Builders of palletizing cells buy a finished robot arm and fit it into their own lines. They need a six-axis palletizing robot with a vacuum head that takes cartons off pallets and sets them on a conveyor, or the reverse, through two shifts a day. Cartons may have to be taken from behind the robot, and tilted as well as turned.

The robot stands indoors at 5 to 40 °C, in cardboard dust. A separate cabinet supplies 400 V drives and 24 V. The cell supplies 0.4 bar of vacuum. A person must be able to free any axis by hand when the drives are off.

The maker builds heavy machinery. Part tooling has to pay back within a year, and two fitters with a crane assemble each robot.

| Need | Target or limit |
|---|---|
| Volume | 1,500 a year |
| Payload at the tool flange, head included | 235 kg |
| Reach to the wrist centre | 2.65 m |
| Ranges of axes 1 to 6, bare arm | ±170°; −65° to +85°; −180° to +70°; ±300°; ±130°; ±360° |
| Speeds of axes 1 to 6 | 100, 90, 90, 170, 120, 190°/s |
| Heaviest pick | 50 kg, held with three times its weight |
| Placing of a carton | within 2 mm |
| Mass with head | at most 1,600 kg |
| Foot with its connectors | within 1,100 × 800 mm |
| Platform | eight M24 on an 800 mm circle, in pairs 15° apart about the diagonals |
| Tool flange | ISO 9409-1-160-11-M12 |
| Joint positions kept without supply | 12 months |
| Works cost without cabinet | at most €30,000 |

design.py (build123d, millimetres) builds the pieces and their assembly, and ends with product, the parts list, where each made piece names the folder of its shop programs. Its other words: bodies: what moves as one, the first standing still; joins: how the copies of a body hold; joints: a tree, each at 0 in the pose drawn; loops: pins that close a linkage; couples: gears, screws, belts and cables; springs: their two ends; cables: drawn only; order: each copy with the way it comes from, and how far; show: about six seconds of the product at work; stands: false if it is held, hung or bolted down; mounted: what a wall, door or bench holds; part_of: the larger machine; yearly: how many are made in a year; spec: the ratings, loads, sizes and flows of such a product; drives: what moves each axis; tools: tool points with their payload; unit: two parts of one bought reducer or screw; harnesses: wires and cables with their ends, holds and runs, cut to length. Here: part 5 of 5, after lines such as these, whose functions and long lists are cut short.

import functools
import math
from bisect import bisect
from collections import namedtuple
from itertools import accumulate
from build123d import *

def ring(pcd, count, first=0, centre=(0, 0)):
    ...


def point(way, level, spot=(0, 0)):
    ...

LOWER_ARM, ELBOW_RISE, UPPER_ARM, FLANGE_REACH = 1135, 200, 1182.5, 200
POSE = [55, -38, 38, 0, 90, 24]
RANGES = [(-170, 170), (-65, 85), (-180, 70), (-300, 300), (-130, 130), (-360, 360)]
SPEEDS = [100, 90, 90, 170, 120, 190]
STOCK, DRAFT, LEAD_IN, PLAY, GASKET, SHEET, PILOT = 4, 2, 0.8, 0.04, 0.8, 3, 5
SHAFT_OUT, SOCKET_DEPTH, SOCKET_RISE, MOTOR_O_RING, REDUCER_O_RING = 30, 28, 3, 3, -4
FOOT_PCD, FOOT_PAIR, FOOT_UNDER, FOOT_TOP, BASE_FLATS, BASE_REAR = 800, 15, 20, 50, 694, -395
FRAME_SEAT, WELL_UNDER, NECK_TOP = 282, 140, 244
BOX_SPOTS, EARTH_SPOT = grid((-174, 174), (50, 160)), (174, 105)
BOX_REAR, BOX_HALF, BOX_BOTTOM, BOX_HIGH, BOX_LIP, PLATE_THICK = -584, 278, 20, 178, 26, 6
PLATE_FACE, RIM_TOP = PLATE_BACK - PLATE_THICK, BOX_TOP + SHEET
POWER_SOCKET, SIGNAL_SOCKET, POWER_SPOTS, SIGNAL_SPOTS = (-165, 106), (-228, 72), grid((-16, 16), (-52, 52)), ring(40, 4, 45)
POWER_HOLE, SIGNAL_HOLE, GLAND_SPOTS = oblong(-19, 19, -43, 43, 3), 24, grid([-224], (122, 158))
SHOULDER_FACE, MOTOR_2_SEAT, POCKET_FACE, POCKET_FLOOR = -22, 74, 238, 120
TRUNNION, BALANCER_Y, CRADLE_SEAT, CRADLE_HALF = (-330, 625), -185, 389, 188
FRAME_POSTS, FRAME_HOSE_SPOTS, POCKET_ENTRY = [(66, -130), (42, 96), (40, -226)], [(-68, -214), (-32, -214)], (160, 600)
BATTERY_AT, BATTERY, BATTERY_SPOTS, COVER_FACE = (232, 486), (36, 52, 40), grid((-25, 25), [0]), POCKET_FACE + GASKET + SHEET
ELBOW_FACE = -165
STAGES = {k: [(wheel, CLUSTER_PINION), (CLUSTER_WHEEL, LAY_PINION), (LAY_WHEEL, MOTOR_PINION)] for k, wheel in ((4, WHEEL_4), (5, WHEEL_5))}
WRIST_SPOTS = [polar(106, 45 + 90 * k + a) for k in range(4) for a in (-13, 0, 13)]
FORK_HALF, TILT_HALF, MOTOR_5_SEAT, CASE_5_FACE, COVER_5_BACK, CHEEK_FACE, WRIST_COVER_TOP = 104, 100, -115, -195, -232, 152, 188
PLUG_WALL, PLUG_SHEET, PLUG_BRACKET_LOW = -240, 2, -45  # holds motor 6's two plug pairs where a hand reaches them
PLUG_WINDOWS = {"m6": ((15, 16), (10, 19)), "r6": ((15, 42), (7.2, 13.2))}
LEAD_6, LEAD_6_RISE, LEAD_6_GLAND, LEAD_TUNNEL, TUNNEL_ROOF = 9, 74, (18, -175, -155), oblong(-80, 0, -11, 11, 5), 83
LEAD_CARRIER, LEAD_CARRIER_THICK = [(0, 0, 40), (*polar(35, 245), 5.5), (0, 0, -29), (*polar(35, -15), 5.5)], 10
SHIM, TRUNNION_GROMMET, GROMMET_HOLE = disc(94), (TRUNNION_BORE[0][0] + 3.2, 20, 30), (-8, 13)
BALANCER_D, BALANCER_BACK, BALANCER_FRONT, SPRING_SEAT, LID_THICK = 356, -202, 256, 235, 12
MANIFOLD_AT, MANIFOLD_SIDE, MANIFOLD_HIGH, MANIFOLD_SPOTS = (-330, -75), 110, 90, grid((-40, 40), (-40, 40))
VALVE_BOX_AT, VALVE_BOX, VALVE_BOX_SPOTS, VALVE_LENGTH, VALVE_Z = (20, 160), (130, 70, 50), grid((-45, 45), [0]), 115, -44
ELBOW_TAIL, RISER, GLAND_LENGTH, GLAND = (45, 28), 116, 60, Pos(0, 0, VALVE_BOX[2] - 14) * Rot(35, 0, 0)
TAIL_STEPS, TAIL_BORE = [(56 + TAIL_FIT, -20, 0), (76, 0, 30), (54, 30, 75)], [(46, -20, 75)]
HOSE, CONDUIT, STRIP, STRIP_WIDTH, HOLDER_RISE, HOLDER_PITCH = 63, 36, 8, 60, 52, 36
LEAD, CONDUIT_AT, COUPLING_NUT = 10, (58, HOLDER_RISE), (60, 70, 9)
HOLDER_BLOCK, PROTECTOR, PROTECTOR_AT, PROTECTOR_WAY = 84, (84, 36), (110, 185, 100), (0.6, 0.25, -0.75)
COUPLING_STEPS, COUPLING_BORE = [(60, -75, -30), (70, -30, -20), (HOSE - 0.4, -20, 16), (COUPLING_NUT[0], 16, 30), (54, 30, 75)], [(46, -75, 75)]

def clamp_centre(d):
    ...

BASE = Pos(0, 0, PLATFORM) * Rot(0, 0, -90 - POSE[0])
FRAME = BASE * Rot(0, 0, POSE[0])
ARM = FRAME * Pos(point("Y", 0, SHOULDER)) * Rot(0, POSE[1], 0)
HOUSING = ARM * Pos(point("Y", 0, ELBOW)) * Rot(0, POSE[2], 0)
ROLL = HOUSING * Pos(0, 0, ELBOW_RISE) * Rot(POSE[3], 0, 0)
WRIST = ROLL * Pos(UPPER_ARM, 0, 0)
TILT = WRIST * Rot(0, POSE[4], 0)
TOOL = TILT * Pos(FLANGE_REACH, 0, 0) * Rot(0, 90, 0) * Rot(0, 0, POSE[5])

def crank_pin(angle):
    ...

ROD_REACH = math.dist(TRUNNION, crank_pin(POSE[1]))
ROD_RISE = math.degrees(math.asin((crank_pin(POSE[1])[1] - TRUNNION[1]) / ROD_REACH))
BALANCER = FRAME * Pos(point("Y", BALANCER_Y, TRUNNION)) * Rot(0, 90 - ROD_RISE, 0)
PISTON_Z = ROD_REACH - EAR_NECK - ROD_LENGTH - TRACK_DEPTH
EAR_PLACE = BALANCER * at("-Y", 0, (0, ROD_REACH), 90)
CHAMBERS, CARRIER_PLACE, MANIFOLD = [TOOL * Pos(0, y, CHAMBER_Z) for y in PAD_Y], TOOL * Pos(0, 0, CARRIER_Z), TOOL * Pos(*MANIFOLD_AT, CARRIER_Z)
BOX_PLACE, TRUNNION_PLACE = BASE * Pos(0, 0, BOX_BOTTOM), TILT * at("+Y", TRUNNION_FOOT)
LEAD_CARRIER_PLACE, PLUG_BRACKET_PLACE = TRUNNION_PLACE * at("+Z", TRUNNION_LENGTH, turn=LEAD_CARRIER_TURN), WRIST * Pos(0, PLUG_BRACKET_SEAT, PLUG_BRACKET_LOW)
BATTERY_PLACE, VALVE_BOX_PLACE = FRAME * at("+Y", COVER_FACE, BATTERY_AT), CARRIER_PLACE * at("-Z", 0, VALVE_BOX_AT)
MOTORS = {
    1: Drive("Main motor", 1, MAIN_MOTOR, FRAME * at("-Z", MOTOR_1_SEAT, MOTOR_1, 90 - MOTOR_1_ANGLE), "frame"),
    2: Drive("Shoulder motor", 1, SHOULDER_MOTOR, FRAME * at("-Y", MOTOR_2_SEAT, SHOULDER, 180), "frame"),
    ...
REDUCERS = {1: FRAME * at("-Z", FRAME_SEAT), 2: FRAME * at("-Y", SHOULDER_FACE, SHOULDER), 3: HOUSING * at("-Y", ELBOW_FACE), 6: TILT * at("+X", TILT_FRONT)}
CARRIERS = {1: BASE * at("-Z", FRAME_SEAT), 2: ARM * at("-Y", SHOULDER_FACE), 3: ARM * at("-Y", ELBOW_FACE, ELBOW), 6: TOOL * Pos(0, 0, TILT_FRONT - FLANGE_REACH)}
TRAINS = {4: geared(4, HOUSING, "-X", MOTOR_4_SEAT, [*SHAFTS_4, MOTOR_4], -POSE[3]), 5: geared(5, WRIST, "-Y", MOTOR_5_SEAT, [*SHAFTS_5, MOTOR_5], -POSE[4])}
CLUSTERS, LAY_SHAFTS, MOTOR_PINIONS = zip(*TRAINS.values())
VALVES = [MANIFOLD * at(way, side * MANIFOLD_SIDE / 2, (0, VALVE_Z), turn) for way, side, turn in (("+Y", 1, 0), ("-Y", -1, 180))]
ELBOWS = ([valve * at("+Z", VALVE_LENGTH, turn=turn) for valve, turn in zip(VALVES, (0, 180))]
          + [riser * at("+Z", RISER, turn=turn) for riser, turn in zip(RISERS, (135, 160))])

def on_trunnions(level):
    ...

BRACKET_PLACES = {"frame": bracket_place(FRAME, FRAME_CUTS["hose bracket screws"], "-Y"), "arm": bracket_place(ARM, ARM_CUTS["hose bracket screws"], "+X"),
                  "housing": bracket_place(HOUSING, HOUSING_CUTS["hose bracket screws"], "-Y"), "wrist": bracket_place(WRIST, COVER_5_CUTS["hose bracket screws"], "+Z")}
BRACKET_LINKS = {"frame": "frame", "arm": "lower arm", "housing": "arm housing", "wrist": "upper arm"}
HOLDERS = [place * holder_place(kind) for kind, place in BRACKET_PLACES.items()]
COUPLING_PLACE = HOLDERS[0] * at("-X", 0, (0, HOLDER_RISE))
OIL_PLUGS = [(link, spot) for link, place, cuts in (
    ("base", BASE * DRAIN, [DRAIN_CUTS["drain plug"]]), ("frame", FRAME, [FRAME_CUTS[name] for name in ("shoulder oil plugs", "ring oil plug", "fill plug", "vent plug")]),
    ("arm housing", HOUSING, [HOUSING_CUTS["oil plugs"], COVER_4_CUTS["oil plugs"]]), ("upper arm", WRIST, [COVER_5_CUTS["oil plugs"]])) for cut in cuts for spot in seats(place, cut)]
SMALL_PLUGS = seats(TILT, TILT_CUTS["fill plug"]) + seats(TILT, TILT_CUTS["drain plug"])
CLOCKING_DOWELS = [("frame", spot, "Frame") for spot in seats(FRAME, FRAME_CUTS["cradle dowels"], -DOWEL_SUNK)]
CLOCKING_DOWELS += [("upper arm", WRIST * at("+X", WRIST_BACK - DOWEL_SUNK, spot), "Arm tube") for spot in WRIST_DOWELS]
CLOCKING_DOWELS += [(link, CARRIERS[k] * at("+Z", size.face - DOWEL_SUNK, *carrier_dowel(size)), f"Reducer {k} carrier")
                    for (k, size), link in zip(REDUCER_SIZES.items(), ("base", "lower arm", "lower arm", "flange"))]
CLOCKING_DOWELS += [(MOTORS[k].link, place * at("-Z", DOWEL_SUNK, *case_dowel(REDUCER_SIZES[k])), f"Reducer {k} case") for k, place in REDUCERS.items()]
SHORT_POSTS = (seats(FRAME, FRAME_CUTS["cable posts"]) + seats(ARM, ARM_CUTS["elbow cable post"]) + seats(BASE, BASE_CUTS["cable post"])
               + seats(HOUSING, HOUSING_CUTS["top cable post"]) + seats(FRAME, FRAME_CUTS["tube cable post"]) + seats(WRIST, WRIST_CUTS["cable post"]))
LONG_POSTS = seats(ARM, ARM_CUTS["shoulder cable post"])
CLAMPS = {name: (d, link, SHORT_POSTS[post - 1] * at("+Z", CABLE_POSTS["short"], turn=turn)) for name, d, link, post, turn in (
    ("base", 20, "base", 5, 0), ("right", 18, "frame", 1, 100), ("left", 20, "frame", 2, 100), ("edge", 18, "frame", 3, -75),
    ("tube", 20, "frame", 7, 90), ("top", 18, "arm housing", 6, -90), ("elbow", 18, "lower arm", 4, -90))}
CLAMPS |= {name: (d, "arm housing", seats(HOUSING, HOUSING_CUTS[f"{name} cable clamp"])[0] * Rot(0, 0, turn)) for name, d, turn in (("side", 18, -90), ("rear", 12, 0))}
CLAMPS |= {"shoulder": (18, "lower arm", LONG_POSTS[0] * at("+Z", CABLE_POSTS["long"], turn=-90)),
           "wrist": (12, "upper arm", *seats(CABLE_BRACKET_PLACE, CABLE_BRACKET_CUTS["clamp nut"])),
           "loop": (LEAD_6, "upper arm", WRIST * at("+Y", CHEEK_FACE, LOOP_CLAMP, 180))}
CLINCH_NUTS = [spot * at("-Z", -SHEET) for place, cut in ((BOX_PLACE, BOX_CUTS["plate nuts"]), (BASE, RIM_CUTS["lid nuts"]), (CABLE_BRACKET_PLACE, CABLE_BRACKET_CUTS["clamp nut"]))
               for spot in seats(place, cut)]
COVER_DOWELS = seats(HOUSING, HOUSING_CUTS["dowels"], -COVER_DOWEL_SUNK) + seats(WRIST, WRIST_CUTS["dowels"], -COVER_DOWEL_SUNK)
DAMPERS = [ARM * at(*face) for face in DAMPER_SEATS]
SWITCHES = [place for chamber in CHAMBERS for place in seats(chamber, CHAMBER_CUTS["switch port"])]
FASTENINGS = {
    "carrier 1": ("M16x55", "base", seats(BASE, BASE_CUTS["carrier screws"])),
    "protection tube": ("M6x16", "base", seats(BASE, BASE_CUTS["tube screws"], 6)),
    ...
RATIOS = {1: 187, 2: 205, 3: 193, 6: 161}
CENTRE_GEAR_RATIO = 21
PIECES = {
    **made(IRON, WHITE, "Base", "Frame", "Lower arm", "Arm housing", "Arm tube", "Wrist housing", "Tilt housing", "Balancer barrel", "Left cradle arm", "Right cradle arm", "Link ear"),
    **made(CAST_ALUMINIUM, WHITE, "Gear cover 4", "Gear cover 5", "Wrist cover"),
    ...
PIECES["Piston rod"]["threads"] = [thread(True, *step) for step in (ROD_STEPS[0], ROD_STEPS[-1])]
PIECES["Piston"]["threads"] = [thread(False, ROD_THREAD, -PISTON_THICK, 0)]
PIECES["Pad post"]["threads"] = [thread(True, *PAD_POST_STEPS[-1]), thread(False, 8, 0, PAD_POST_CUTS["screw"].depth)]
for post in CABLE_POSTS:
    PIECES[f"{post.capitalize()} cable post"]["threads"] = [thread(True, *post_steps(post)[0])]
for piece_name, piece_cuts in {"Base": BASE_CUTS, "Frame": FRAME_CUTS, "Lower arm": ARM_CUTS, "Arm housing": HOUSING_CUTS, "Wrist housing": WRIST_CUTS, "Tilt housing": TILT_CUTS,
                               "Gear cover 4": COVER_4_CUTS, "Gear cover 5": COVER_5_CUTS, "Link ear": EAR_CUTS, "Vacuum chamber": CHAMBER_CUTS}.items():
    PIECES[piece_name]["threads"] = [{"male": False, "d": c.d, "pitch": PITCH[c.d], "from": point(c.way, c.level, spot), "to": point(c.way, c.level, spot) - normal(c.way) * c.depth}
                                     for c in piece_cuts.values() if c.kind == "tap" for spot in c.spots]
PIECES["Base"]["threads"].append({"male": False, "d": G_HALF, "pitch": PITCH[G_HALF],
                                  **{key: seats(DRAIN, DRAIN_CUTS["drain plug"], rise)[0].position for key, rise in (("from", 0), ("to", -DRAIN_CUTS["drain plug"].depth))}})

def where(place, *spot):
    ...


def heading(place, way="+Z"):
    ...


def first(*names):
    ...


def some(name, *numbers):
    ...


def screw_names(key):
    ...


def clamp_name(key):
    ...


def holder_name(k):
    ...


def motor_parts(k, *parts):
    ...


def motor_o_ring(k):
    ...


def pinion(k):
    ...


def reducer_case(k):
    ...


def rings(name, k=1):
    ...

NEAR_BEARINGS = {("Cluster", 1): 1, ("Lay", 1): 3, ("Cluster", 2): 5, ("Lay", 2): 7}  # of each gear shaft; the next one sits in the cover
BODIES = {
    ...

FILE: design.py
    "lower arm": first("Lower arm", "Crank pin", "Ear bearing inner ring", "Reducer 2 carrier", "Reducer 3 carrier", "Long cable post") + some("Damper", 1, 2, 3, 4) + first("Ear spacer") + some("Short cable post", 4),
    "arm housing": first("Arm housing", "Gear cover 4 O-ring", "Gear cover 4", "Cable guard", "Tube front seal", "Tube rear seal", "Tube front bearing outer ring", "Tube rear bearing outer ring")
    + some("Gear bearing outer ring", 1, 2, 3, 4) + some("Short cable post", 6) + some("Cover dowel", 1, 2) + some("Guard sleeve", 1, 2, 3),
    "upper arm": first("Arm tube", "Tube hatch", "Wheel 4", "Tube shim", "Cable bracket", "Tube front bearing inner ring", "Tube rear bearing inner ring", "Wrist housing", "Gear cover 5 O-ring", "Gear cover 5", "Wrist gasket", "Wrist cover")
    + some("Gear bearing outer ring", 5, 6, 7, 8) + some("Tilt bearing outer ring", 1, 2)
    + some("Short cable post", 8) + some("Clinch nut", 9) + some("Tilt seal", 1, 2) + some("Cover dowel", 3, 4) + first("Trunnion seal", "Plug bracket") + some("Grease nipple", 2),
    "tilt housing": first("Tilt housing", "Wheel 5", "Wheel cap", "Trunnion shim", "Hollow trunnion", "Trunnion grommet", "Lead carrier") + some("Small oil plug", 1, 2) + some("Tilt bearing inner ring", 1, 2),
    "flange": first("Turning disc", "Reducer 6 carrier", "Head adapter", "Head column", "Flange dowel", "Carrier plate", "Manifold", "Hose tail", "Valve box")
    + some("Pad post", 1, 2, 3, 4) + some("Hose elbow", 1, 2, 3, 4)
    + [f"{name}-{k}" for name in ("Vacuum chamber", "Chamber gasket", "Port plate", "Foam pad", "Riser", "Valve body", "Valve coil", "Vacuum switch") for k in (1, 2)],
    "balancer": first("Balancer barrel", "Balancer lid", "Balancer cap", "Rod guide", "Rod wiper", "Outer spring", "Middle spring", "Inner spring") + some("Rod bush", 1, 2) + some("Cradle bearing inner ring", 1, 2),
    "balancer rod": first("Piston rod", "Piston", "Rod nut", "Link ear", "Ear bearing outer ring", "Ear circlip", "Ear outer seal", "Ear inner seal", "Grease nipple"),
    "centre gear": first("Reducer 1 centre gear"),
    **{f"{kind.lower()} {k + 3}": [f"{kind} {part}-{k}" for part in ("shaft", "wheel", "key")] + some("Gear bearing inner ring", near, near + 1) for (kind, k), near in NEAR_BEARINGS.items()},
    **{f"rotor {k}": motor_parts(k, "rotor") + [pinion(k)] for k in MOTORS},
}
for number, drive in MOTORS.items():
    BODIES[drive.link] += motor_parts(number, "housing", "stator", "brake", "resolver") + [motor_o_ring(number)]
    BODIES[drive.link] += (reducer_case(number) + first(f"Reducer {number} O-ring")) * (number in REDUCERS)
for number, (kind, link) in enumerate(BRACKET_LINKS.items(), 1):
    BODIES[link] += first(f"{kind.capitalize()} hose bracket") + [holder_name(number)]
for piece_name, fitted in (("Oil plug", OIL_PLUGS), ("Clocking dowel", CLOCKING_DOWELS)):
    for number, (link, *_) in enumerate(fitted, 1):
        BODIES[link].append(f"{piece_name}-{number}")
for clamp_key, (_, link, _) in CLAMPS.items():
    BODIES[link].append(clamp_name(clamp_key))
for fastening, (_, link, _) in FASTENINGS.items():
    BODIES[link] += screw_names(fastening)

# Seals, caps, bushes, dowels and clinch nuts are sold oversize for their bores, and are drawn at their nominal size
PRESSED = [
    *([pinion(k), *motor_parts(k, "rotor")] for k in MOTORS),  # in a tool that grips the shaft and spares the motor's bearings
    *([f"Gear bearing inner ring-{n}", f"{kind} shaft-{k}"] for (kind, k), near in NEAR_BEARINGS.items() for n in (near, near + 1)),
    *([f"Cradle {part}-{k}", arm] for k, arm in enumerate(first("Left cradle arm", "Right cradle arm"), 1) for part in ("bearing outer ring", "seal", "cap")),
    *([f"Clocking dowel-{k}", f"{piece}-1"] for k, (_, _, piece) in enumerate(CLOCKING_DOWELS, 1)),
    *([f"Rod bush-{k}", "Rod guide-1"] for k in (1, 2)),
    *([f"Tilt {part}-{k}", "Wrist housing-1"] for k in (1, 2) for part in ("bearing outer ring", "seal")),
    *([f"Clinch nut-{k}", sheet] for k, sheet in enumerate(4 * first("Connector box") + 4 * first("Box rim") + first("Cable bracket"), 1)),
    *([f"{kind} wheel-{k}", f"{kind} shaft-{k}"] for kind, k in NEAR_BEARINGS),  # shrunk on hot
    first("Ear outer seal", "Link ear"), first("Ear inner seal", "Link ear"), first("Rod wiper", "Rod guide"), first("Trunnion grommet", "Hollow trunnion"),
    first("Ear bearing outer ring", "Link ear"), first("Axis 1 seal", "Frame"), first("Grommet", "Frame"), first("Wheel cap", "Wheel 5"), first("Trunnion seal", "Wrist housing"),
    first("Tube front bearing outer ring", "Arm housing"), first("Tube rear bearing outer ring", "Arm housing"), first("Tube front seal", "Arm housing"),
    first("Tube rear seal", "Gear cover 4"), first("Hose tail", "Manifold"), first("Flange dowel", "Turning disc"), first("Tube front bearing inner ring", "Arm tube"),
]

LINKS = ["base", "frame", "lower arm", "arm housing", "upper arm", "tilt housing", "flange"]
AXES = [(FRAME * Pos(0, 0, NECK_TOP), "+Z"), (ARM * Pos(0, SHOULDER_FACE, 0), "+Y"), (HOUSING * Pos(0, ELBOW_FACE, 0), "+Y"), (ROLL, "+X"), (WRIST, "+Y"), (CARRIERS[6], "+Z")]
CRANK_PINS = [crank_pin(angle) for angle in range(RANGES[1][0], RANGES[1][1] + 1)]
STROKES = [math.dist(TRUNNION, pin) - ROD_REACH for pin in CRANK_PINS]
SWINGS = [ROD_RISE - math.degrees(math.atan2(pin[1] - TRUNNION[1], pin[0] - TRUNNION[0])) for pin in CRANK_PINS]


def hinge(name, on, place, way="+Z", moves=None, **more):
    return {"name": name, "type": "hinge", "on": on, "moves": moves or name, "at": where(place), "axis": heading(place, way), **more}


def meshes(k):
    """The three stages of axis 4 or 5."""
    joints = [f"{name} {k}" for name in ("axis", "cluster", "lay", "rotor")]
    pairs = [[f"Cluster shaft-{k - 3}", f"Wheel {k}-1"], [f"Lay shaft-{k - 3}", f"Cluster wheel-{k - 3}"], [pinion(k), f"Lay wheel-{k - 3}"]]
    return [{"follows": fast, "drive": slow, "ratio": -wheel.teeth / driver.teeth, "between": pair} for slow, fast, (wheel, driver), pair in zip(joints, joints[1:], STAGES[k], pairs)]


# ---------------------------------------------------------------- Order of assembly
def put(names, place=None, way="+Z", travel=60):
    names = [names if "-" in names[-3:] or names[0] == "@" else names + "-1"] if isinstance(names, str) else names
    return {"put": names, **({"from": heading(place, way), "travel": travel} if place else {})}


def screw_in(*keys):
    return [put(screw_names(key), FASTENINGS[key][2][0], travel=int(FASTENINGS[key][0].split("x")[1]) + 5) for key in keys]


def from_the_side(names, place, travel, side, far=200):
    """Brought in from one side, and then put in along their own axes."""
    return {"put": names, "path": [[travel * v for v in heading(place)], [far * v for v in side]]}


def group(name, steps, place, way="+Z", travel=100):
    return [{"group": name, "steps": steps}, put("@" + name, place, way, travel)]


def each(name, places, *numbers, travel=30):
    return [put(f"{name}-{k}", places[k - 1], travel=travel) for k in numbers]


def fit_motor(k, travel=130):
    place = MOTORS[k].place
    return group(f"motor {k}", [put(motor_parts(k)), put(motor_o_ring(k), place), put(pinion(k), place)], place, "-Z", travel) + screw_in(f"motor {k}")


def fit_reducer(k):
    unit = reducer_case(k) + first(f"Reducer {k} carrier") + first("Reducer 1 centre gear") * (k == 1)
    dowels = drive_dowels(f"Reducer {k} case") + drive_dowels(f"Reducer {k} carrier")
    return group(f"reducer {k}", [put(unit), *dowels, put(f"Reducer {k} O-ring", REDUCERS[k], "-Z", 80)], REDUCERS[k], travel=200) + screw_in(f"case {k}")

def drive_dowels(piece):
    return [put(f"Clocking dowel-{k}", place, travel=20) for k, (_, place, own) in enumerate(CLOCKING_DOWELS, 1) if own == piece]


def dowelled(piece):
    """A piece with its clocking dowels driven in."""
    return [put(piece), *drive_dowels(piece)]


def fit_gear_shafts(k):
    """Each shaft takes its wheel and both bearings under the bench press. The two are meshed, and slide into their seats together."""
    lay, cluster, steps = LAY_SHAFTS[k - 1], CLUSTERS[k - 1], []
    for kind, place, way in (("Lay", lay, "-Z"), ("Cluster", cluster, "+Z")):
        bearings = [put(rings("Gear bearing", NEAR_BEARINGS[kind, k] + n), place, side) for n, side in enumerate(("-Z", "+Z"))]
        steps.append({"group": f"{kind.lower()} shaft {k}", "steps": [put(f"{kind} shaft-{k}"), put(f"{kind} key-{k}", place, "+X"), put(f"{kind} wheel-{k}", place, way), *bearings]})
    steps += [put(f"@lay shaft {k}"), put(f"@cluster shaft {k}", lay, (lay.inverse() * cluster).position.normalized(), 100)]
    return group(f"gear shafts {k}", steps, cluster)


def fit_gear_cover(k):
    place, name = CLUSTERS[k - 1], f"Gear cover {k + 3}"
    cover = [put(name), put(f"{name} O-ring", place, "-Z", 10)]
    return [*each("Cover dowel", COVER_DOWELS, 2 * k - 1, 2 * k), *group(name.lower(), cover, place, travel=90), *screw_in(name.lower())]


def fit_cradle_arm(k, name):
    place = on_trunnions(0)[k - 1]
    return group(name.lower(), [put(name), put(rings("Cradle bearing", k), place, "-Z"), put(f"Cradle seal-{k}", place, "-Z"), put(f"Cradle cap-{k}", place)], place)


def fit_hose_bracket(k, kind):
    steps = [put(f"{kind.capitalize()} hose bracket"), put(holder_name(k), HOLDERS[k - 1]), *screw_in(f"{kind} holder")]
    return group(f"{kind} bracket", steps, BRACKET_PLACES[kind], "-X", 20) + screw_in(f"{kind} bracket")


def fit_clamps(*keys):
    return [step for key in keys for step in (put(clamp_name(key), CLAMPS[key][2], travel=20), *screw_in(f"{key} clamp"))]


def fit_gripper_bar(k):
    return group(f"gripper bar {k}", [
        put(f"Vacuum chamber-{k}"), put(f"Chamber gasket-{k}", TOOL), put(f"Port plate-{k}", TOOL), *screw_in(f"port plate {k}"), put(f"Foam pad-{k}", TOOL),
        put([f"Riser-{k}", f"Vacuum switch-{k}"] + some("Pad post", 2 * k - 1, 2 * k), TOOL, "-Z")], TOOL) + [put(f"Hose elbow-{k + 2}", TOOL, "-Z", 30)]


# A press tool, screwed to the lid in place of the cap, pushes the piston out until the crank pin is in
BALANCER_STEPS = [
    put("Balancer barrel"),
    *group("rod guide", [put("Rod guide"), put("Rod bush-1", BALANCER, "-Z"), put("Rod bush-2", BALANCER), put("Rod wiper", BALANCER)], BALANCER, travel=150), *screw_in("rod guide"),
    put(first("Outer spring", "Middle spring", "Inner spring"), BALANCER, "-Z", 450),
    *group("piston", [put("Piston rod"), put("Piston", BALANCER, "-Z"), put("Rod nut", BALANCER, "-Z")], BALANCER, "-Z", 700),
    put("Balancer lid", BALANCER, "-Z"), *screw_in("balancer lid"),
    *group("link ear", [put("Link ear"), put(rings("Ear bearing"), EAR_PLACE), put("Ear circlip", EAR_PLACE), put("Ear outer seal", EAR_PLACE), put("Ear inner seal", EAR_PLACE, "-Z"),
                        put("Ear spacer", EAR_PLACE, "-Z"), put("Grease nipple", EAR_PLACE, "+Y")], BALANCER),
    *fit_cradle_arm(1, "Left cradle arm"), *fit_cradle_arm(2, "Right cradle arm"),
]
# The frame takes the lower arm and the balancer on a stand, where a straight driver reaches the screws under its shelf.
FRAME_STEPS = [
    *dowelled("Frame"), put("Stop pin", FRAME, "-Z"), put("Set screw", FRAME, "+X"), put("Grommet", FRAME, "-X", 30),
    *each("Short cable post", SHORT_POSTS, 1, 2, 3, 7), *fit_clamps("tube", "right", "left", "edge"), *fit_hose_bracket(1, "frame"),
    put("Hose coupling", HOLDERS[0], "+X", 100), put("Coupling nut", COUPLING_PLACE), *fit_reducer(2),
    *group("lower arm", [put("Lower arm"), *each("Damper", DAMPERS, 1, 2, 3, 4), *screw_in(*(f"damper {k}" for k in (1, 2, 3, 4)))], ARM, "-Y", 30), *screw_in("carrier 2"),
    {"group": "balancer", "steps": BALANCER_STEPS}, from_the_side(["@balancer"], FRAME, 10, heading(FRAME, "-X"), 500),
    put(screw_names("left cradle"), FRAME, travel=450), put(screw_names("right cradle"), FRAME, "-Z", 130),
    put("Crank pin", ARM, "-Y", 130), *screw_in("crank pin"), put("Balancer cap", BALANCER, "-Z"), *screw_in("balancer cap"), *fit_reducer(1),
]
HOUSING_STEPS = [
    put("Arm housing"), *fit_reducer(3), *fit_motor(3, 260),
    put(rings("Tube front bearing"), ROLL, "+X", 80), put("Tube front seal", ROLL, "+X"), *group("tube", dowelled("Arm tube"), ROLL, "+X", 620),
    put(rings("Tube rear bearing"), ROLL, "-X", 200), put("Tube shim", ROLL, "-X", 160), put("Wheel 4", ROLL, "-X", 160), *screw_in("wheel 4"),
    *fit_gear_shafts(1), *fit_motor(4), *fit_gear_cover(1),
    put("Tube rear seal", ROLL, "-X"), put("Cable guard", ROLL, "-X"), put(some("Guard sleeve", 1, 2, 3), ROLL, "-X"), *screw_in("cable guard"),
]
TILT_STEPS = [put("Tilt housing"), *fit_reducer(6), *fit_motor(6, 240), *group("disc", [put("Turning disc"), put("Flange dowel", TOOL)], TOOL), *screw_in("carrier 6"), *each("Small oil plug", SMALL_PLUGS, 1, 2)]
WRIST_STEPS = [
    put("Wrist housing"), put("Tilt seal", WRIST, "-Y", 110), put(rings("Tilt bearing", 1), WRIST, "-Y", 100), put("Tilt seal-2", WRIST, "+Y"), put(rings("Tilt bearing", 2), WRIST, "+Y"),
    *group("tilt", TILT_STEPS, WRIST, "+X", 300), put("Wheel 5", WRIST, "-Y", 120), *screw_in("wheel 5"), put("Wheel cap", WRIST, "-Y"),
    put("Trunnion shim", WRIST, "+Y", 80), put("Hollow trunnion", WRIST, "+Y", 80), *screw_in("trunnion"), put("Trunnion seal", WRIST, "+Y"),
    put("Grease nipple-2", WRIST, travel=20), *screw_in("grease outlet"), put("Lead carrier", WRIST, "+Y"), *screw_in("lead carrier"),
    put("Plug bracket", WRIST, "+Y"), *screw_in("plug bracket"), put("Trunnion grommet", WRIST, "+Y", 80), *fit_clamps("loop"),
    *fit_gear_shafts(2), *fit_motor(5, 380), *fit_gear_cover(2), *each("Short cable post", SHORT_POSTS, 8, travel=300),
    *group("cable bracket", [put("Cable bracket"), *each("Clinch nut", CLINCH_NUTS, 9, travel=10), *fit_clamps("wrist")], WRIST, "+Y", 200), put(screw_names("cable bracket"), WRIST, "+Y", 200),
]
POCKET_STEPS = [
    put("Pocket cover"), put("Button mat", FRAME, "+Y"), put(first("Button guard", "Battery", "Option cap"), FRAME, "+Y"), *screw_in("battery", "button guard"),
    put(some("Button standoff", *range(1, 7)), FRAME, "-Y"), put("Brake release board", FRAME, "-Y"), *screw_in("brake board"),
]
HEAD_STEPS = [
    put("Carrier plate"),
    *group("manifold", [put("Manifold"), put("Hose tail", TOOL, "-Z"), *(put([f"Valve body-{k}", f"Valve coil-{k}"], VALVES[k - 1]) for k in (1, 2)), *each("Hose elbow", ELBOWS, 1, 2)], TOOL, "-Z"),
    put("Valve box", TOOL, "-Z"), *screw_in("manifold"),
]
ORDER = [
    put("Base"), *each("Short cable post", SHORT_POSTS, 5), *fit_clamps("base"), put("Sync plate", BASE, travel=30), *screw_in("sync plate"),
    *group("frame", FRAME_STEPS, BASE, travel=200), *screw_in("carrier 1"),
    *group("protection tube", [put("Protection tube"), put("Protection tube O-ring", BASE, travel=260)], BASE, "-Z", 420), *screw_in("protection tube"),
    from_the_side(first("Axis 1 seal"), FRAME, 110, heading(FRAME, "-Y"), 30),  # over the tube's lead-in, in plain sight
    *group("box", [put("Connector box"), *each("Clinch nut", CLINCH_NUTS, 1, 2, 3, 4, travel=10), put("Box rim", BASE), *each("Clinch nut", CLINCH_NUTS, 5, 6, 7, 8, travel=10),
                   put("Box floor", BASE, "-Z")], BASE, "-X"), *screw_in("box", "earth"),
    put("Plate gasket", BASE, "-X"),
    *group("connectors", [put("Connector plate"), put(first("Power socket", "Signal socket") + some("Blanking plate", 1, 2) + some("Cable gland", 1, 2), BASE, "-X"), *screw_in("sockets", "blanks")], BASE, "-X"),
    *screw_in("connector plate"), *fit_motor(1), *fit_motor(2),
    *group("upper arm", HOUSING_STEPS, ARM, "+Y", 150), *screw_in("carrier 3"),
    *group("wrist", WRIST_STEPS, ROLL, "+X"),
    *(from_the_side([name], FASTENINGS["wrist"][2][0], 43, heading(WRIST, point("X", 0, spot))) for name, spot in zip(screw_names("wrist"), WRIST_SPOTS)),
    *(put(f"Oil plug-{k}", place, travel=30) for k, (_, place) in enumerate(OIL_PLUGS, 1)),
    *each("Short cable post", SHORT_POSTS, 4, 6), *each("Long cable post", LONG_POSTS, 1), *fit_clamps("shoulder", "elbow", "top", "side", "rear"),
    put(some("Board standoff", *range(1, 7)), FRAME, "+Y", 140), put("Measurement board", FRAME, "+Y", 120), *screw_in("measurement board"),
    put("Pocket gasket", FRAME, "+Y", 20), *group("pocket cover", POCKET_STEPS, FRAME, "+Y"), *screw_in("pocket cover"),
    put("Wrist gasket", WRIST, "+Y"), put("Wrist cover", WRIST, "+Y"), *screw_in("wrist cover", "cover blanks"), put("Tube hatch", ROLL, "+Y"), *screw_in("hatch"),
    put("Lid gasket", BASE, travel=40), put("Box lid", BASE, travel=40), *screw_in("lid"),
    *(from_the_side(some(name, 2 * k + 1, 2 * k + 2), BASE, travel, heading(BASE, Vector(side)))
      for name, travel in (("Foot washer", 10), ("Foot bolt", 104)) for k, side in enumerate(ring(2, 4, 45))),
    *group("column", [put("Head column"), put("Head adapter", TOOL, "-Z"), *screw_in("column")], TOOL), *screw_in("adapter"),
    *group("carrier", HEAD_STEPS, TOOL), *screw_in("carrier plate"), *fit_gripper_bar(1), *fit_gripper_bar(2),
    from_the_side(screw_names("pad posts"), FASTENINGS["pad posts"][2][0], 150, heading(TOOL, "+Y")),
    *fit_hose_bracket(2, "arm"), *fit_hose_bracket(3, "housing"), *fit_hose_bracket(4, "wrist"),
]

# ---------------------------------------------------------------- Wiring
# Supply rails, all but the back-up and the head's from the controller cabinet through the two sockets on the base:
#   motor phases   one drive unit an axis, 400 V, 10 / 20 / 15 / 7.2 / 7.2 / 6.7 A without end, on single cores in a sleeve, each motor with its earth;
#                  the cabinet holds the fuses, and the base has an earth screw of its own;
#                  the cabinet's stop button opens the drives' contactors and drops the brake release line
#   brake release  24 V 4.8 A, through one diode a brake on the brake release board; 24 V 0.8 A more for its six buttons;
#                  bare contacts in the cabinet open the line, and a 42 V suppressor on each coil then ends its current in 20 to 40 ms
#   measurement    24 V 0.3 A and RS-485 to the measurement board, which excites and reads the six resolvers;
#                  each cable's screen ends on a pin of its own, and reaches earth through the serial cable's screen
#   back-up        7.2 V 0.25 mA on average from the battery, which pulses the resolvers and keeps the revolution counters going for 20 months
#   thermistors    the six motors' PTCs in series, to the drive unit's input
#   head           24 V 1.2 A from the cell through the conduit to the valve box: two valves and two vacuum switches
PHASES = {1: ("2.5 mm2 PTFE", 10), 2: ("4 mm2 silicone", 20), 3: ("4 mm2 PTFE", 15), 4: ("1.5 mm2 PTFE", 7.2), 5: ("1 mm2 PTFE", 7.2), 6: ("1 mm2 PTFE", 6.7)}
POWER_CORES = {"U": "black", "V": "brown", "W": "grey", "PE": "green-yellow"}
RESOLVER_CORES = ["red", "black", "yellow", "green", "white", "brown", "grey"]  # the last is the screen's sleeved drain wire
SERIAL_CORES = {"+24V": "red", "GND": "black", "RS485_A": "white", "RS485_B": "brown", "SCREEN": "grey"}
BRAKE_FEEDS = {"+24V": (0.5, "red", 0.8), "RELEASE": (0.75, "orange", 4.8), "0V": (0.75, "blue", 4.8)}


def resolver_nets(k):
    return [f"EXC{1 + (k > 3)}", "GND", f"SIN{k}", "VREF", f"COS{k}", "VREF", "SCREEN"]


def control_wire(mm2, colour, amps):
    """Brake and thermistor wires share sleeves and plugs with the phases, and have their insulation."""
    return f"{mm2} mm2 PTFE {colour} flex 600 V", amps


def end(on, by, place, spot, way, **more):
    return {"on": on, "by": by, "at": where(place, *spot), "out": heading(place, way), **more}


def hold(place, spot, along, **more):
    return {"at": where(place, *spot), "along": heading(place, along if isinstance(along, str) else Vector(along)), **more}


def led(place, *spots):
    return [where(place, *spot) for spot in spots]


def sleeved(*via):
    return {"via": list(via), "cover": "sleeve"}


def motor_socket(k, side, by):
    size, place = MOTORS[k].size, MOTORS[k].place
    return end(*motor_parts(k, "housing"), by, place, (size.side / 2 + SOCKET_RISE, side * size.sockets_apart / 2, -size.sockets_at), "+X", row=heading(place), keyed="axis labels")


def wrist_plug(plug, way, **more):
    """One half of a pair in the plug bracket."""
    return end("Plug bracket-1", "Mini-Fit 2x4" if plug == "m6" else "Micro-Fit 2x4", PLUG_BRACKET_PLACE, point("X", PLUG_WALL, PLUG_WINDOWS[plug][0]), way, row=heading(WRIST), **more)


ARM_HARNESS = {
    "name": "Arm", "after": screw_names("measurement board")[0],
    "ends": {
        "power": end("Power socket-1", "heavy-duty 32", BASE, (PLATE_FACE + 14, *POWER_SOCKET), "+X", drawn="Power socket-1", amps=25, mm2=4, fitted_in_place=True),
        "signal": end("Signal socket-1", "M23 6", BASE, (PLATE_FACE + 12, *SIGNAL_SOCKET), "+X", drawn="Signal socket-1", fitted_in_place=True),
        "earth": end("Connector box-1", "ring M6", BASE, (BASE_REAR - SHEET, *EARTH_SPOT), "-Y", row=heading(BASE, "-X")),
        "serial": {"board": "Measurement board-1", "ref": "J1", "fitted_in_place": True},
        **{f"bank{k}": {"board": "Measurement board-1", "ref": f"J{k + 1}", "fitted_in_place": True, "keyed": "labels and lengths"} for k in (1, 2)},
        "brakes": {"board": "Brake release board-1", "ref": "J1", "fitted_in_place": True},
        **{f"m{k}": motor_socket(k, 1, "M23 8" if k < 5 else "Mini-Fit 2x4") for k in range(1, 6)},
        **{f"r{k}": motor_socket(k, -1, "M17 7" if k < 5 else "Micro-Fit 2x4") for k in range(1, 6)},
        **{plug: wrist_plug(plug, "-X") for plug in PLUG_WINDOWS},
    },
    "holds": {
        **{key: hold(place, (0, *clamp_centre(d)), "+X", by=clamp_name(key)) for key, (d, _, place) in CLAMPS.items() if key != "loop"},
        "entry": hold(FRAME, (65, *POCKET_ENTRY), "+X", by="Grommet-1"),
    },
    "runs": [
        sleeved("power", 255, "base"), ["signal", 300, "base"], ["power", 435, *led(BASE, (-450, -90, 140), (-410, 60, 115)), "earth"],
        sleeved("base", 860, *led(BASE, (-200, -15, 52), (-70, 0, 54), (0, 0, 130)), "tube"),
        sleeved("tube", 465, *led(FRAME, (-10, -50, 660), (15, -100, 590), (30, -50, 490)), "left"),
        sleeved("tube", 325, *led(FRAME, (20, -35, 660), (50, -60, 590)), "right", 91, "edge"),
        *(sleeved("left", length, *led(FRAME, (-10, 190, 485), (20, 280, 545), (0, 275, 610)), plug) for plug, length in (("m1", 350), ("r1", 380))),
        *(sleeved("left", length, *led(FRAME, (0, 190, 520), (30, 270, 640), (90, 335, 750)), plug) for plug, length in (("m2", 480), ("r2", 520))),
        sleeved("left", 280, *led(FRAME, (-10, 165, 500), (-25, 170, 570)), "entry"),
        *(sleeved("entry", length, plug) for plug, length in (("serial", 135), ("bank1", 170), ("bank2", 210), ("brakes", 180))),
        sleeved("edge", 760, *led(FRAME, (150, -360, 490), (330, -400, 580)), *led(ARM, (10, -350, -100)), "shoulder", 1030, *led(ARM, (25, -270, 450), (5, -290, 850)), "elbow",
             860, *led(HOUSING, (-50, -380, 130), (60, -330, 320), (220, -200, 410)), "top", 335, "side"),
        *(sleeved("side", length, *led(HOUSING, (225, 150, 70)), plug) for plug, length in (("m3", 255), ("r3", 295))),
        *(sleeved("side", length, *led(HOUSING, (180, 200, 60), (115, 255, -25)), plug) for plug, length in (("m4", 400), ("r4", 420))),
        sleeved("side", 550, *led(HOUSING, (160, 190, 85), (0, 205, 40)), "rear",
                1640, *led(HOUSING, (-350, 200, 35), (-400, 90, 120), (-375, 10, 195), (-280, 0, ELBOW_RISE)), *led(WRIST, (-600, -40, 0), (-490, -40, -5)), "wrist"),
        ["wrist", 87, "m5"], ["wrist", 95, "r5"],
        *(sleeved("wrist", length, *led(WRIST, (-440, 100, z), (-380, 137, z)), plug) for plug, z, length in (("m6", -29, 290), ("r6", -3, 295))),
    ],
    "cables": [
        *({"kind": "6x0.14 screened robot cable", "from": f"bank{1 + (k > 3)}", "to": f"r{k}",
           "cores": [[net, str((k - 1) % 3 * len(RESOLVER_CORES) + n), str(n), colour, 0.05] for n, (net, colour) in enumerate(zip(resolver_nets(k), RESOLVER_CORES), 1)]} for k in MOTORS),
        {"kind": "4x0.25 screened robot cable", "from": "signal", "to": "serial", "cores": [[net, str(n), str(n), colour, 0.3] for n, (net, colour) in enumerate(SERIAL_CORES.items(), 1)]},
    ],
    "wires": [
        *([f"{net}{k}" if n < 4 else net, f"power.{4 * k - 4 + n}", f"m{k}.{n}", f"{size} {colour} flex 600 V", amps * (n < 4)]
          for k, (size, amps) in PHASES.items() for n, (net, colour) in enumerate(POWER_CORES.items(), 1)),
        ["PE", "power.32", "earth.1", "4 mm2 green-yellow flex"],
        *([net, f"power.{24 + n}", f"brakes.{12 + n}", *control_wire(*wire)] for n, (net, wire) in enumerate(BRAKE_FEEDS.items(), 1)),
        *([f"BRAKE{k}", f"brakes.{k}", f"m{k}.5", *control_wire(0.25, "orange", 0.8)] for k in MOTORS),
        *(["0V", f"brakes.{6 + k}", f"m{k}.6", *control_wire(0.25, "blue", 0.8)] for k in MOTORS),
        *([f"PTC{k}", f"m{k}.8" if k else "power.29", f"m{k + 1}.7" if k < 6 else "power.30", *control_wire(0.25, "white", 0.01)] for k in range(7)),
    ],
}
LOOP_LEVEL = 6  # of the lead's middle over the trunnion
MOTOR_6_LEAD = {
    "name": "Motor 6", "after": screw_names("plug bracket")[0],
    "ends": {"motor": end(*motor_parts(6, "housing"), "mould", MOTORS[6].place, (LEAD_6_RISE, 0, LEAD_6_GLAND[2]), "+Z"),
             **{plug: wrist_plug(plug, "+X", mates=f"Arm.{plug}", fitted_in_place=True) for plug in PLUG_WINDOWS}},
    "holds": {"grommet": hold(TRUNNION_PLACE, (*GROMMET_HOLE, sum(TRUNNION_GROMMET[1:]) / 2), "+Z", by="Trunnion grommet-1", after="Trunnion grommet-1"),
              "carrier": hold(LEAD_CARRIER_PLACE, (LEAD_CARRIER[0][2] + LEAD_6 / 2 + 1, 0, LOOP_LEVEL), "+Y", tie="Lead carrier-1"),
              "loop": hold(CLAMPS["loop"][2], (0, *clamp_centre(LEAD_6)), "+X", by=clamp_name("loop"), after=clamp_name("loop"))},
    "runs": [sleeved("motor", 115, *led(TILT, (-45, LEAD_6_RISE, -2)), "grommet", 136, *led(LEAD_CARRIER_PLACE, (-4, -22, 0), (25, -28, LOOP_LEVEL)), "carrier",
                     570, *led(WRIST, *((x, CHEEK_FACE + 7, z) for x, z in ((-20, -52), (-250, -55), (-315, 5), (-250, 66)))), "loop"),
             *(sleeved("loop", length, *led(WRIST, (-100, 146, z)), plug) for plug, z, length in (("m6", 18, 220), ("r6", 30, 205)))],
    "cables": [{"kind": "6x0.14 screened robot cable", "from": "r6", "to": "motor",
                "cores": [[net, str(n), str(8 + n), colour, 0.05] for n, (net, colour) in enumerate(zip(resolver_nets(6), RESOLVER_CORES), 1)]}],
    "wires": [[net, pin, pin.replace("m6", "motor"), size, amps] for net, *pins, size, amps in ARM_HARNESS["wires"] for pin in pins if pin.startswith("m6.")],
}
BATTERY_LEAD = {
    "name": "Battery", "after": "Pocket gasket-1",
    "ends": {"pack": end("Battery-1", "lead", BATTERY_PLACE, (0, 0, -BATTERY[2]), "-Z"), "board": {"board": "Measurement board-1", "ref": "J4"}},
    "runs": [{"via": ["pack", 130, "board"], "cover": "twisted"}],
    "wires": [["VBAT", "pack.1", "board.1", "AWG24 red", 0.01], ["GND", "pack.2", "board.2", "AWG24 black", 0.01]],
}


def head_cable(name, unit, socket, length, *spots):
    return {"name": name, "ends": {"unit": unit, "box": end("Valve box-1", "M8 4", VALVE_BOX_PLACE, (-VALVE_BOX[0] / 2, *socket), "-X", keyed="numbered sleeves")},
            "runs": [["box", length, *led(TOOL, *spots), "unit"]], "cables": [{"kind": "4x0.25 sensor cable", "d": 4.5, "from": "box", "to": "unit", "amps": 0.5}]}


def head_hose(name, start, finish, length, *spots):
    return {"name": name, "ends": {key: end(f"Hose elbow-{k}", "fitting", ELBOWS[k - 1], (ELBOW_TAIL[0], 0, ELBOW_TAIL[1]), "+X", drawn=f"Hose elbow-{k}") for key, k in (("valve", start), ("bar", finish))},
            "runs": [["valve", length, *led(TOOL, *spots), "bar"]], "cables": [{"kind": "grey wire-reinforced PVC vacuum hose", "d": 32, "from": "valve", "to": "bar"}]}


COILS = [end(f"Valve coil-{k}", "M8 4", VALVES[k - 1], (side * 21, 55, 58), way) for k, side, way in ((1, 1, "+X"), (2, -1, "-X"))]
SENSORS = [end(f"Vacuum switch-{k}", "M8 4", SWITCHES[k - 1], (15, 0, 24), "+X") for k in (1, 2)]
HARNESSES = [
    ARM_HARNESS, MOTOR_6_LEAD, BATTERY_LEAD,
    head_cable("Valve 1", COILS[0], (-18, 36), 295, (-150, 170, 130)), head_cable("Valve 2", COILS[1], (4, 36), 475, (-130, 130, 115), (-190, -100, 105)),
    head_cable("Switch 1", SENSORS[0], (4, 14), 305, (-125, 90, 200), (-140, 20, 265), (-190, 8, 281)),
    head_cable("Switch 2", SENSORS[1], (-18, 14), 260, (-135, 140, 205), (-150, 135, 265)),
    head_hose("Right bar hose", 1, 4, 540, (0, 96, 161)), head_hose("Left bar hose", 2, 3, 635, (0, -200, 161)),
]


def through(link, place, spot, way):
    return [link, where(place, *spot), heading(place, Vector(way))]


PROTECTOR_ENDS = [through("upper arm", WRIST, Vector(PROTECTOR_AT) + Vector(PROTECTOR_WAY).normalized() * side * PROTECTOR[1] / 2, PROTECTOR_WAY) for side in (-1, 1)]
# The suction hose's slack for the whole range of axis 2 hangs in a loop beside the shoulder.
SHOULDER_LOOP = [through("frame", FRAME, (180, -418, 650), (1, 0, 0.3)), through("lower arm", ARM, (130, -425, 70), (0.8, 0, 1))]
# The corrugated suction hose, from the coupling for the cell's blower on, and the conduit to the head hang in free loops from the hose holders.
HOSE_PACK = [
    {"d": HOSE, "finish": "#b5a090 plastic", "through": [
        through("frame", HOLDERS[0], (-COUPLING_STEPS[-1][1], 0, HOLDER_RISE), (-1, 0, 0)),
        *SHOULDER_LOOP, through("lower arm", HOLDERS[1], (0, 0, HOLDER_RISE), (-1, 0, 0)),
        through("lower arm", ARM, (-150, -420, 1090), (-1, 0.3, 0.8)), through("arm housing", HOUSING, (-240, -330, 250), (0, 0.3, 1)),
        through("arm housing", HOLDERS[2], (0, 0, HOLDER_RISE), (-1, 0, 0)),
        through("upper arm", HOLDERS[3], (0, 0, HOLDER_RISE), (1, 0, 0)), *PROTECTOR_ENDS, through("upper arm", WRIST, (170, 215, 0), (0.3, 0, -1)),
        through("flange", TOOL, (-310, 60, -55), (-0.2, -1, 0.25)), through("flange", MANIFOLD, (0, 0, -MANIFOLD_HIGH - TAIL_STEPS[2][1]), (0, 0, 1))]},
    {"d": PROTECTOR[0], "finish": "white plastic", "through": PROTECTOR_ENDS},  # the ring that takes the wear where the hose rubs on the wrist
    {"d": CONDUIT, "finish": "black plastic", "through": [
        through("upper arm", HOLDERS[3], (-40, *CONDUIT_AT), (1, 0, 0)), through("upper arm", HOLDERS[3], (20, *CONDUIT_AT), (1, 0, 0)),
        through("upper arm", WRIST, (70, 468, 105), (0, 1, -0.6)), through("upper arm", WRIST, (30, 640, -100), (0, 0, -1)),
        through("upper arm", WRIST, (-24, 470, -258), (0, -1, 0)), through("flange", VALVE_BOX_PLACE * GLAND, (0, 0, GLAND_LENGTH), (0, 0, -1))]},
    # The cell's two blue leads, 24 V and signals, go from their glands up through axis 1, follow the arm's harness and go on inside the conduit.
    *({"d": LEAD, "finish": "#1c4f9c plastic", "through": [
        through("base", BASE, (PLATE_FACE - 26, *gland), (1, 0, 0)), through("base", BASE, (BOX_REAR + 6, *gland), (1, 0, 0)),
        through("base", BASE, (-480, -200, 160 + by), (1, 1, 0)), through("base", BASE, (-380, by - 100, 130), (1, 0.3, -0.2)),
        through("base", BASE, (-60, by - 40, 105), (1, 0.1, 0)), through("base", BASE, (by - 4, -32, 170), (0, 0, 1)),
        through("frame", FRAME, (28 + by / 4, by - 22, 390), (0.2, -0.5, 1)),
        through("frame", FRAME, (10 + by, -180, 412), (0, -1, 0)), through("frame", FRAME, (130 + by, -370 - by, 440), (1, -0.5, 0.3)),
        through("frame", FRAME, (400 + 3 * by, -425 - by, 600), (0.4, 0, 1)), through("lower arm", ARM, (44 + by, -310, 90), (0, 0.3, 1)),
        through("lower arm", ARM, (62 + by, -280, 450), (0, 0, 1)), through("lower arm", ARM, (28 + by, -335, LOWER_ARM - 62), (0, -0.4, 1)),
        through("arm housing", HOUSING, (20 + 2 * by, -395 + by, 140), (0.2, 0, 1)), through("arm housing", HOUSING, (200, -250, 350 - 3 * by), (1, 0.8, 0.4)),
        through("upper arm", HOLDERS[3], (-40, CONDUIT_AT[0] + by - 6, CONDUIT_AT[1]), (1, 0, 0))]} for by, gland in zip((0, 12), GLAND_SPOTS)),
]

# Rated and peak Nm at each joint. With 235 kg at the flange, head included, weight asks of axis 2, beside the balancer, 6,900 Nm half way out
# and 4,700 Nm at full reach. Of axis 3 it asks 4,500 Nm with the flange down, and 5,000 Nm with the wrist stretched. Over half of each peak is left for speeding up.
TORQUES = {1: (3100, 7800), 2: (7000, 17500), 3: (4900, 12200), 4: (1380, 3400), 5: (1320, 3100), 6: (1000, 2400)}


def pose(seconds, *angles):
    return {"move": {f"axis {k + 1}": angle - POSE[k] for k, angle in enumerate(angles)}, "seconds": seconds}


product = {
    "name": "Six-axis palletizing robot with vacuum head",
    "yearly": 1500,
    "pieces": PIECES,
    "bodies": BODIES,
    "joins": [[*pair, "press"] for pair in PRESSED] + [[f"Foam pad-{k}", f"Port plate-{k}", "glue"] for k in (1, 2)]
    + [[sheet, "Connector box-1", "weld"] for sheet in first("Box floor", "Box rim")],
    "joints": [
        # The bare arm's ranges. With this head and hose pack the cell's controller narrows those of axes 4 to 6
        *(hinge(f"axis {k + 1}", LINKS[k], *AXES[k], moves=LINKS[k + 1], range=[end - POSE[k] for end in RANGES[k]]) for k in range(6)),
        hinge("balancer", "frame", BALANCER, "+Y", range=[math.floor(min(SWINGS)), math.ceil(max(SWINGS))]),
        {"name": "balancer rod", "type": "slide", "on": "balancer", "moves": "balancer rod", "at": where(BALANCER, 0, 0, BALANCER_FRONT), "axis": heading(BALANCER),
         "range": [round(min(STROKES) - 0.5, 1), round(max(STROKES) + 0.5, 1)]},
        hinge("centre gear", "frame", *AXES[0]),  # it runs on bearings of its own inside reducer 1
        *(hinge(f"{kind} {k}", MOTORS[k].link, place, "-Z") for k, places in TRAINS.items() for kind, place in zip(("cluster", "lay"), places)),
        *(hinge(f"rotor {k}", motor.link, motor.place, "-Z") for k, motor in MOTORS.items()),
    ],
    "loops": [{"between": ["balancer rod", "lower arm"], "at": where(EAR_PLACE), "axis": heading(ARM, "+Y")}],
    "couples": [
        {"follows": "centre gear", "drive": "axis 1", "ratio": -CENTRE_GEAR_RATIO, "between": first("Reducer 1 centre gear", "Reducer 1 carrier"), "unit": True},
        {"follows": "rotor 1", "drive": "centre gear", "ratio": -RATIOS[1] / CENTRE_GEAR_RATIO, "between": first("Reducer 1 input gear", "Reducer 1 centre gear"), "unit": True},
        *({"follows": f"rotor {k}", "drive": f"axis {k}", "ratio": way * RATIOS[k], "between": [pinion(k), f"Reducer {k} carrier-1"], "unit": True} for k, way in ((2, 1), (3, -1), (6, -1))),
        *meshes(4), *meshes(5),
    ],
    "springs": [{"copy": name, "from": ["balancer", where(BALANCER, 0, 0, SPRING_SEAT)], "to": ["balancer rod", where(BALANCER, 0, 0, PISTON_Z)]} for name in first("Outer spring", "Middle spring", "Inner spring")],
    "drives": [{"joint": f"axis {k}", "by": motor_parts(k, "stator", "rotor"), "rated": rated, "peak": peak, "speed": SPEEDS[k - 1], "brake": True} for k, (rated, peak) in TORQUES.items()],
    "tools": [{"on": "Turning disc-1", "at": where(TOOL), "payload_kg": 235}],
    "harnesses": HARNESSES,
    "cables": HOSE_PACK,
    "order": ORDER,
    "show": [pose(1.5, 0, 25, 25, 0, 40, 0), pose(0.8, 0, 5, 5, 0, 80, 0), pose(1.6, -120, 0, 0, 20, 90, 90), pose(0.9, -120, 30, 10, 0, 50, 90),
             pose(0.8, -120, 0, 5, 0, 85, 90), pose(1.9, *POSE)],
    "stands": False,
    "mounted": first("Base") + some("Foot bolt", *range(1, 9)),
    "part_of": "palletizing cell with a steel platform",
    # 1250 kg for the arm, and an estimated 45 kg for head, hose pack and foot bolts
    "spec": {"grams": 1295000, "volts": 400, "mates": [["Turning disc-1", "PCD 160"], ["Base-1", "PCD 800"]],
             # The suction passages from the hose to each valve's outlet
             "flows": [{"of": "air", "bar": 0.4, "in": start, "out": finish, "bore": 18} for start, finish in
                       [(where(MANIFOLD, 0, 0, -MANIFOLD_HIGH - 70), where(elbow, ELBOW_TAIL[0] - 4, 0, ELBOW_TAIL[1])) for elbow in ELBOWS[:2]]]},
}
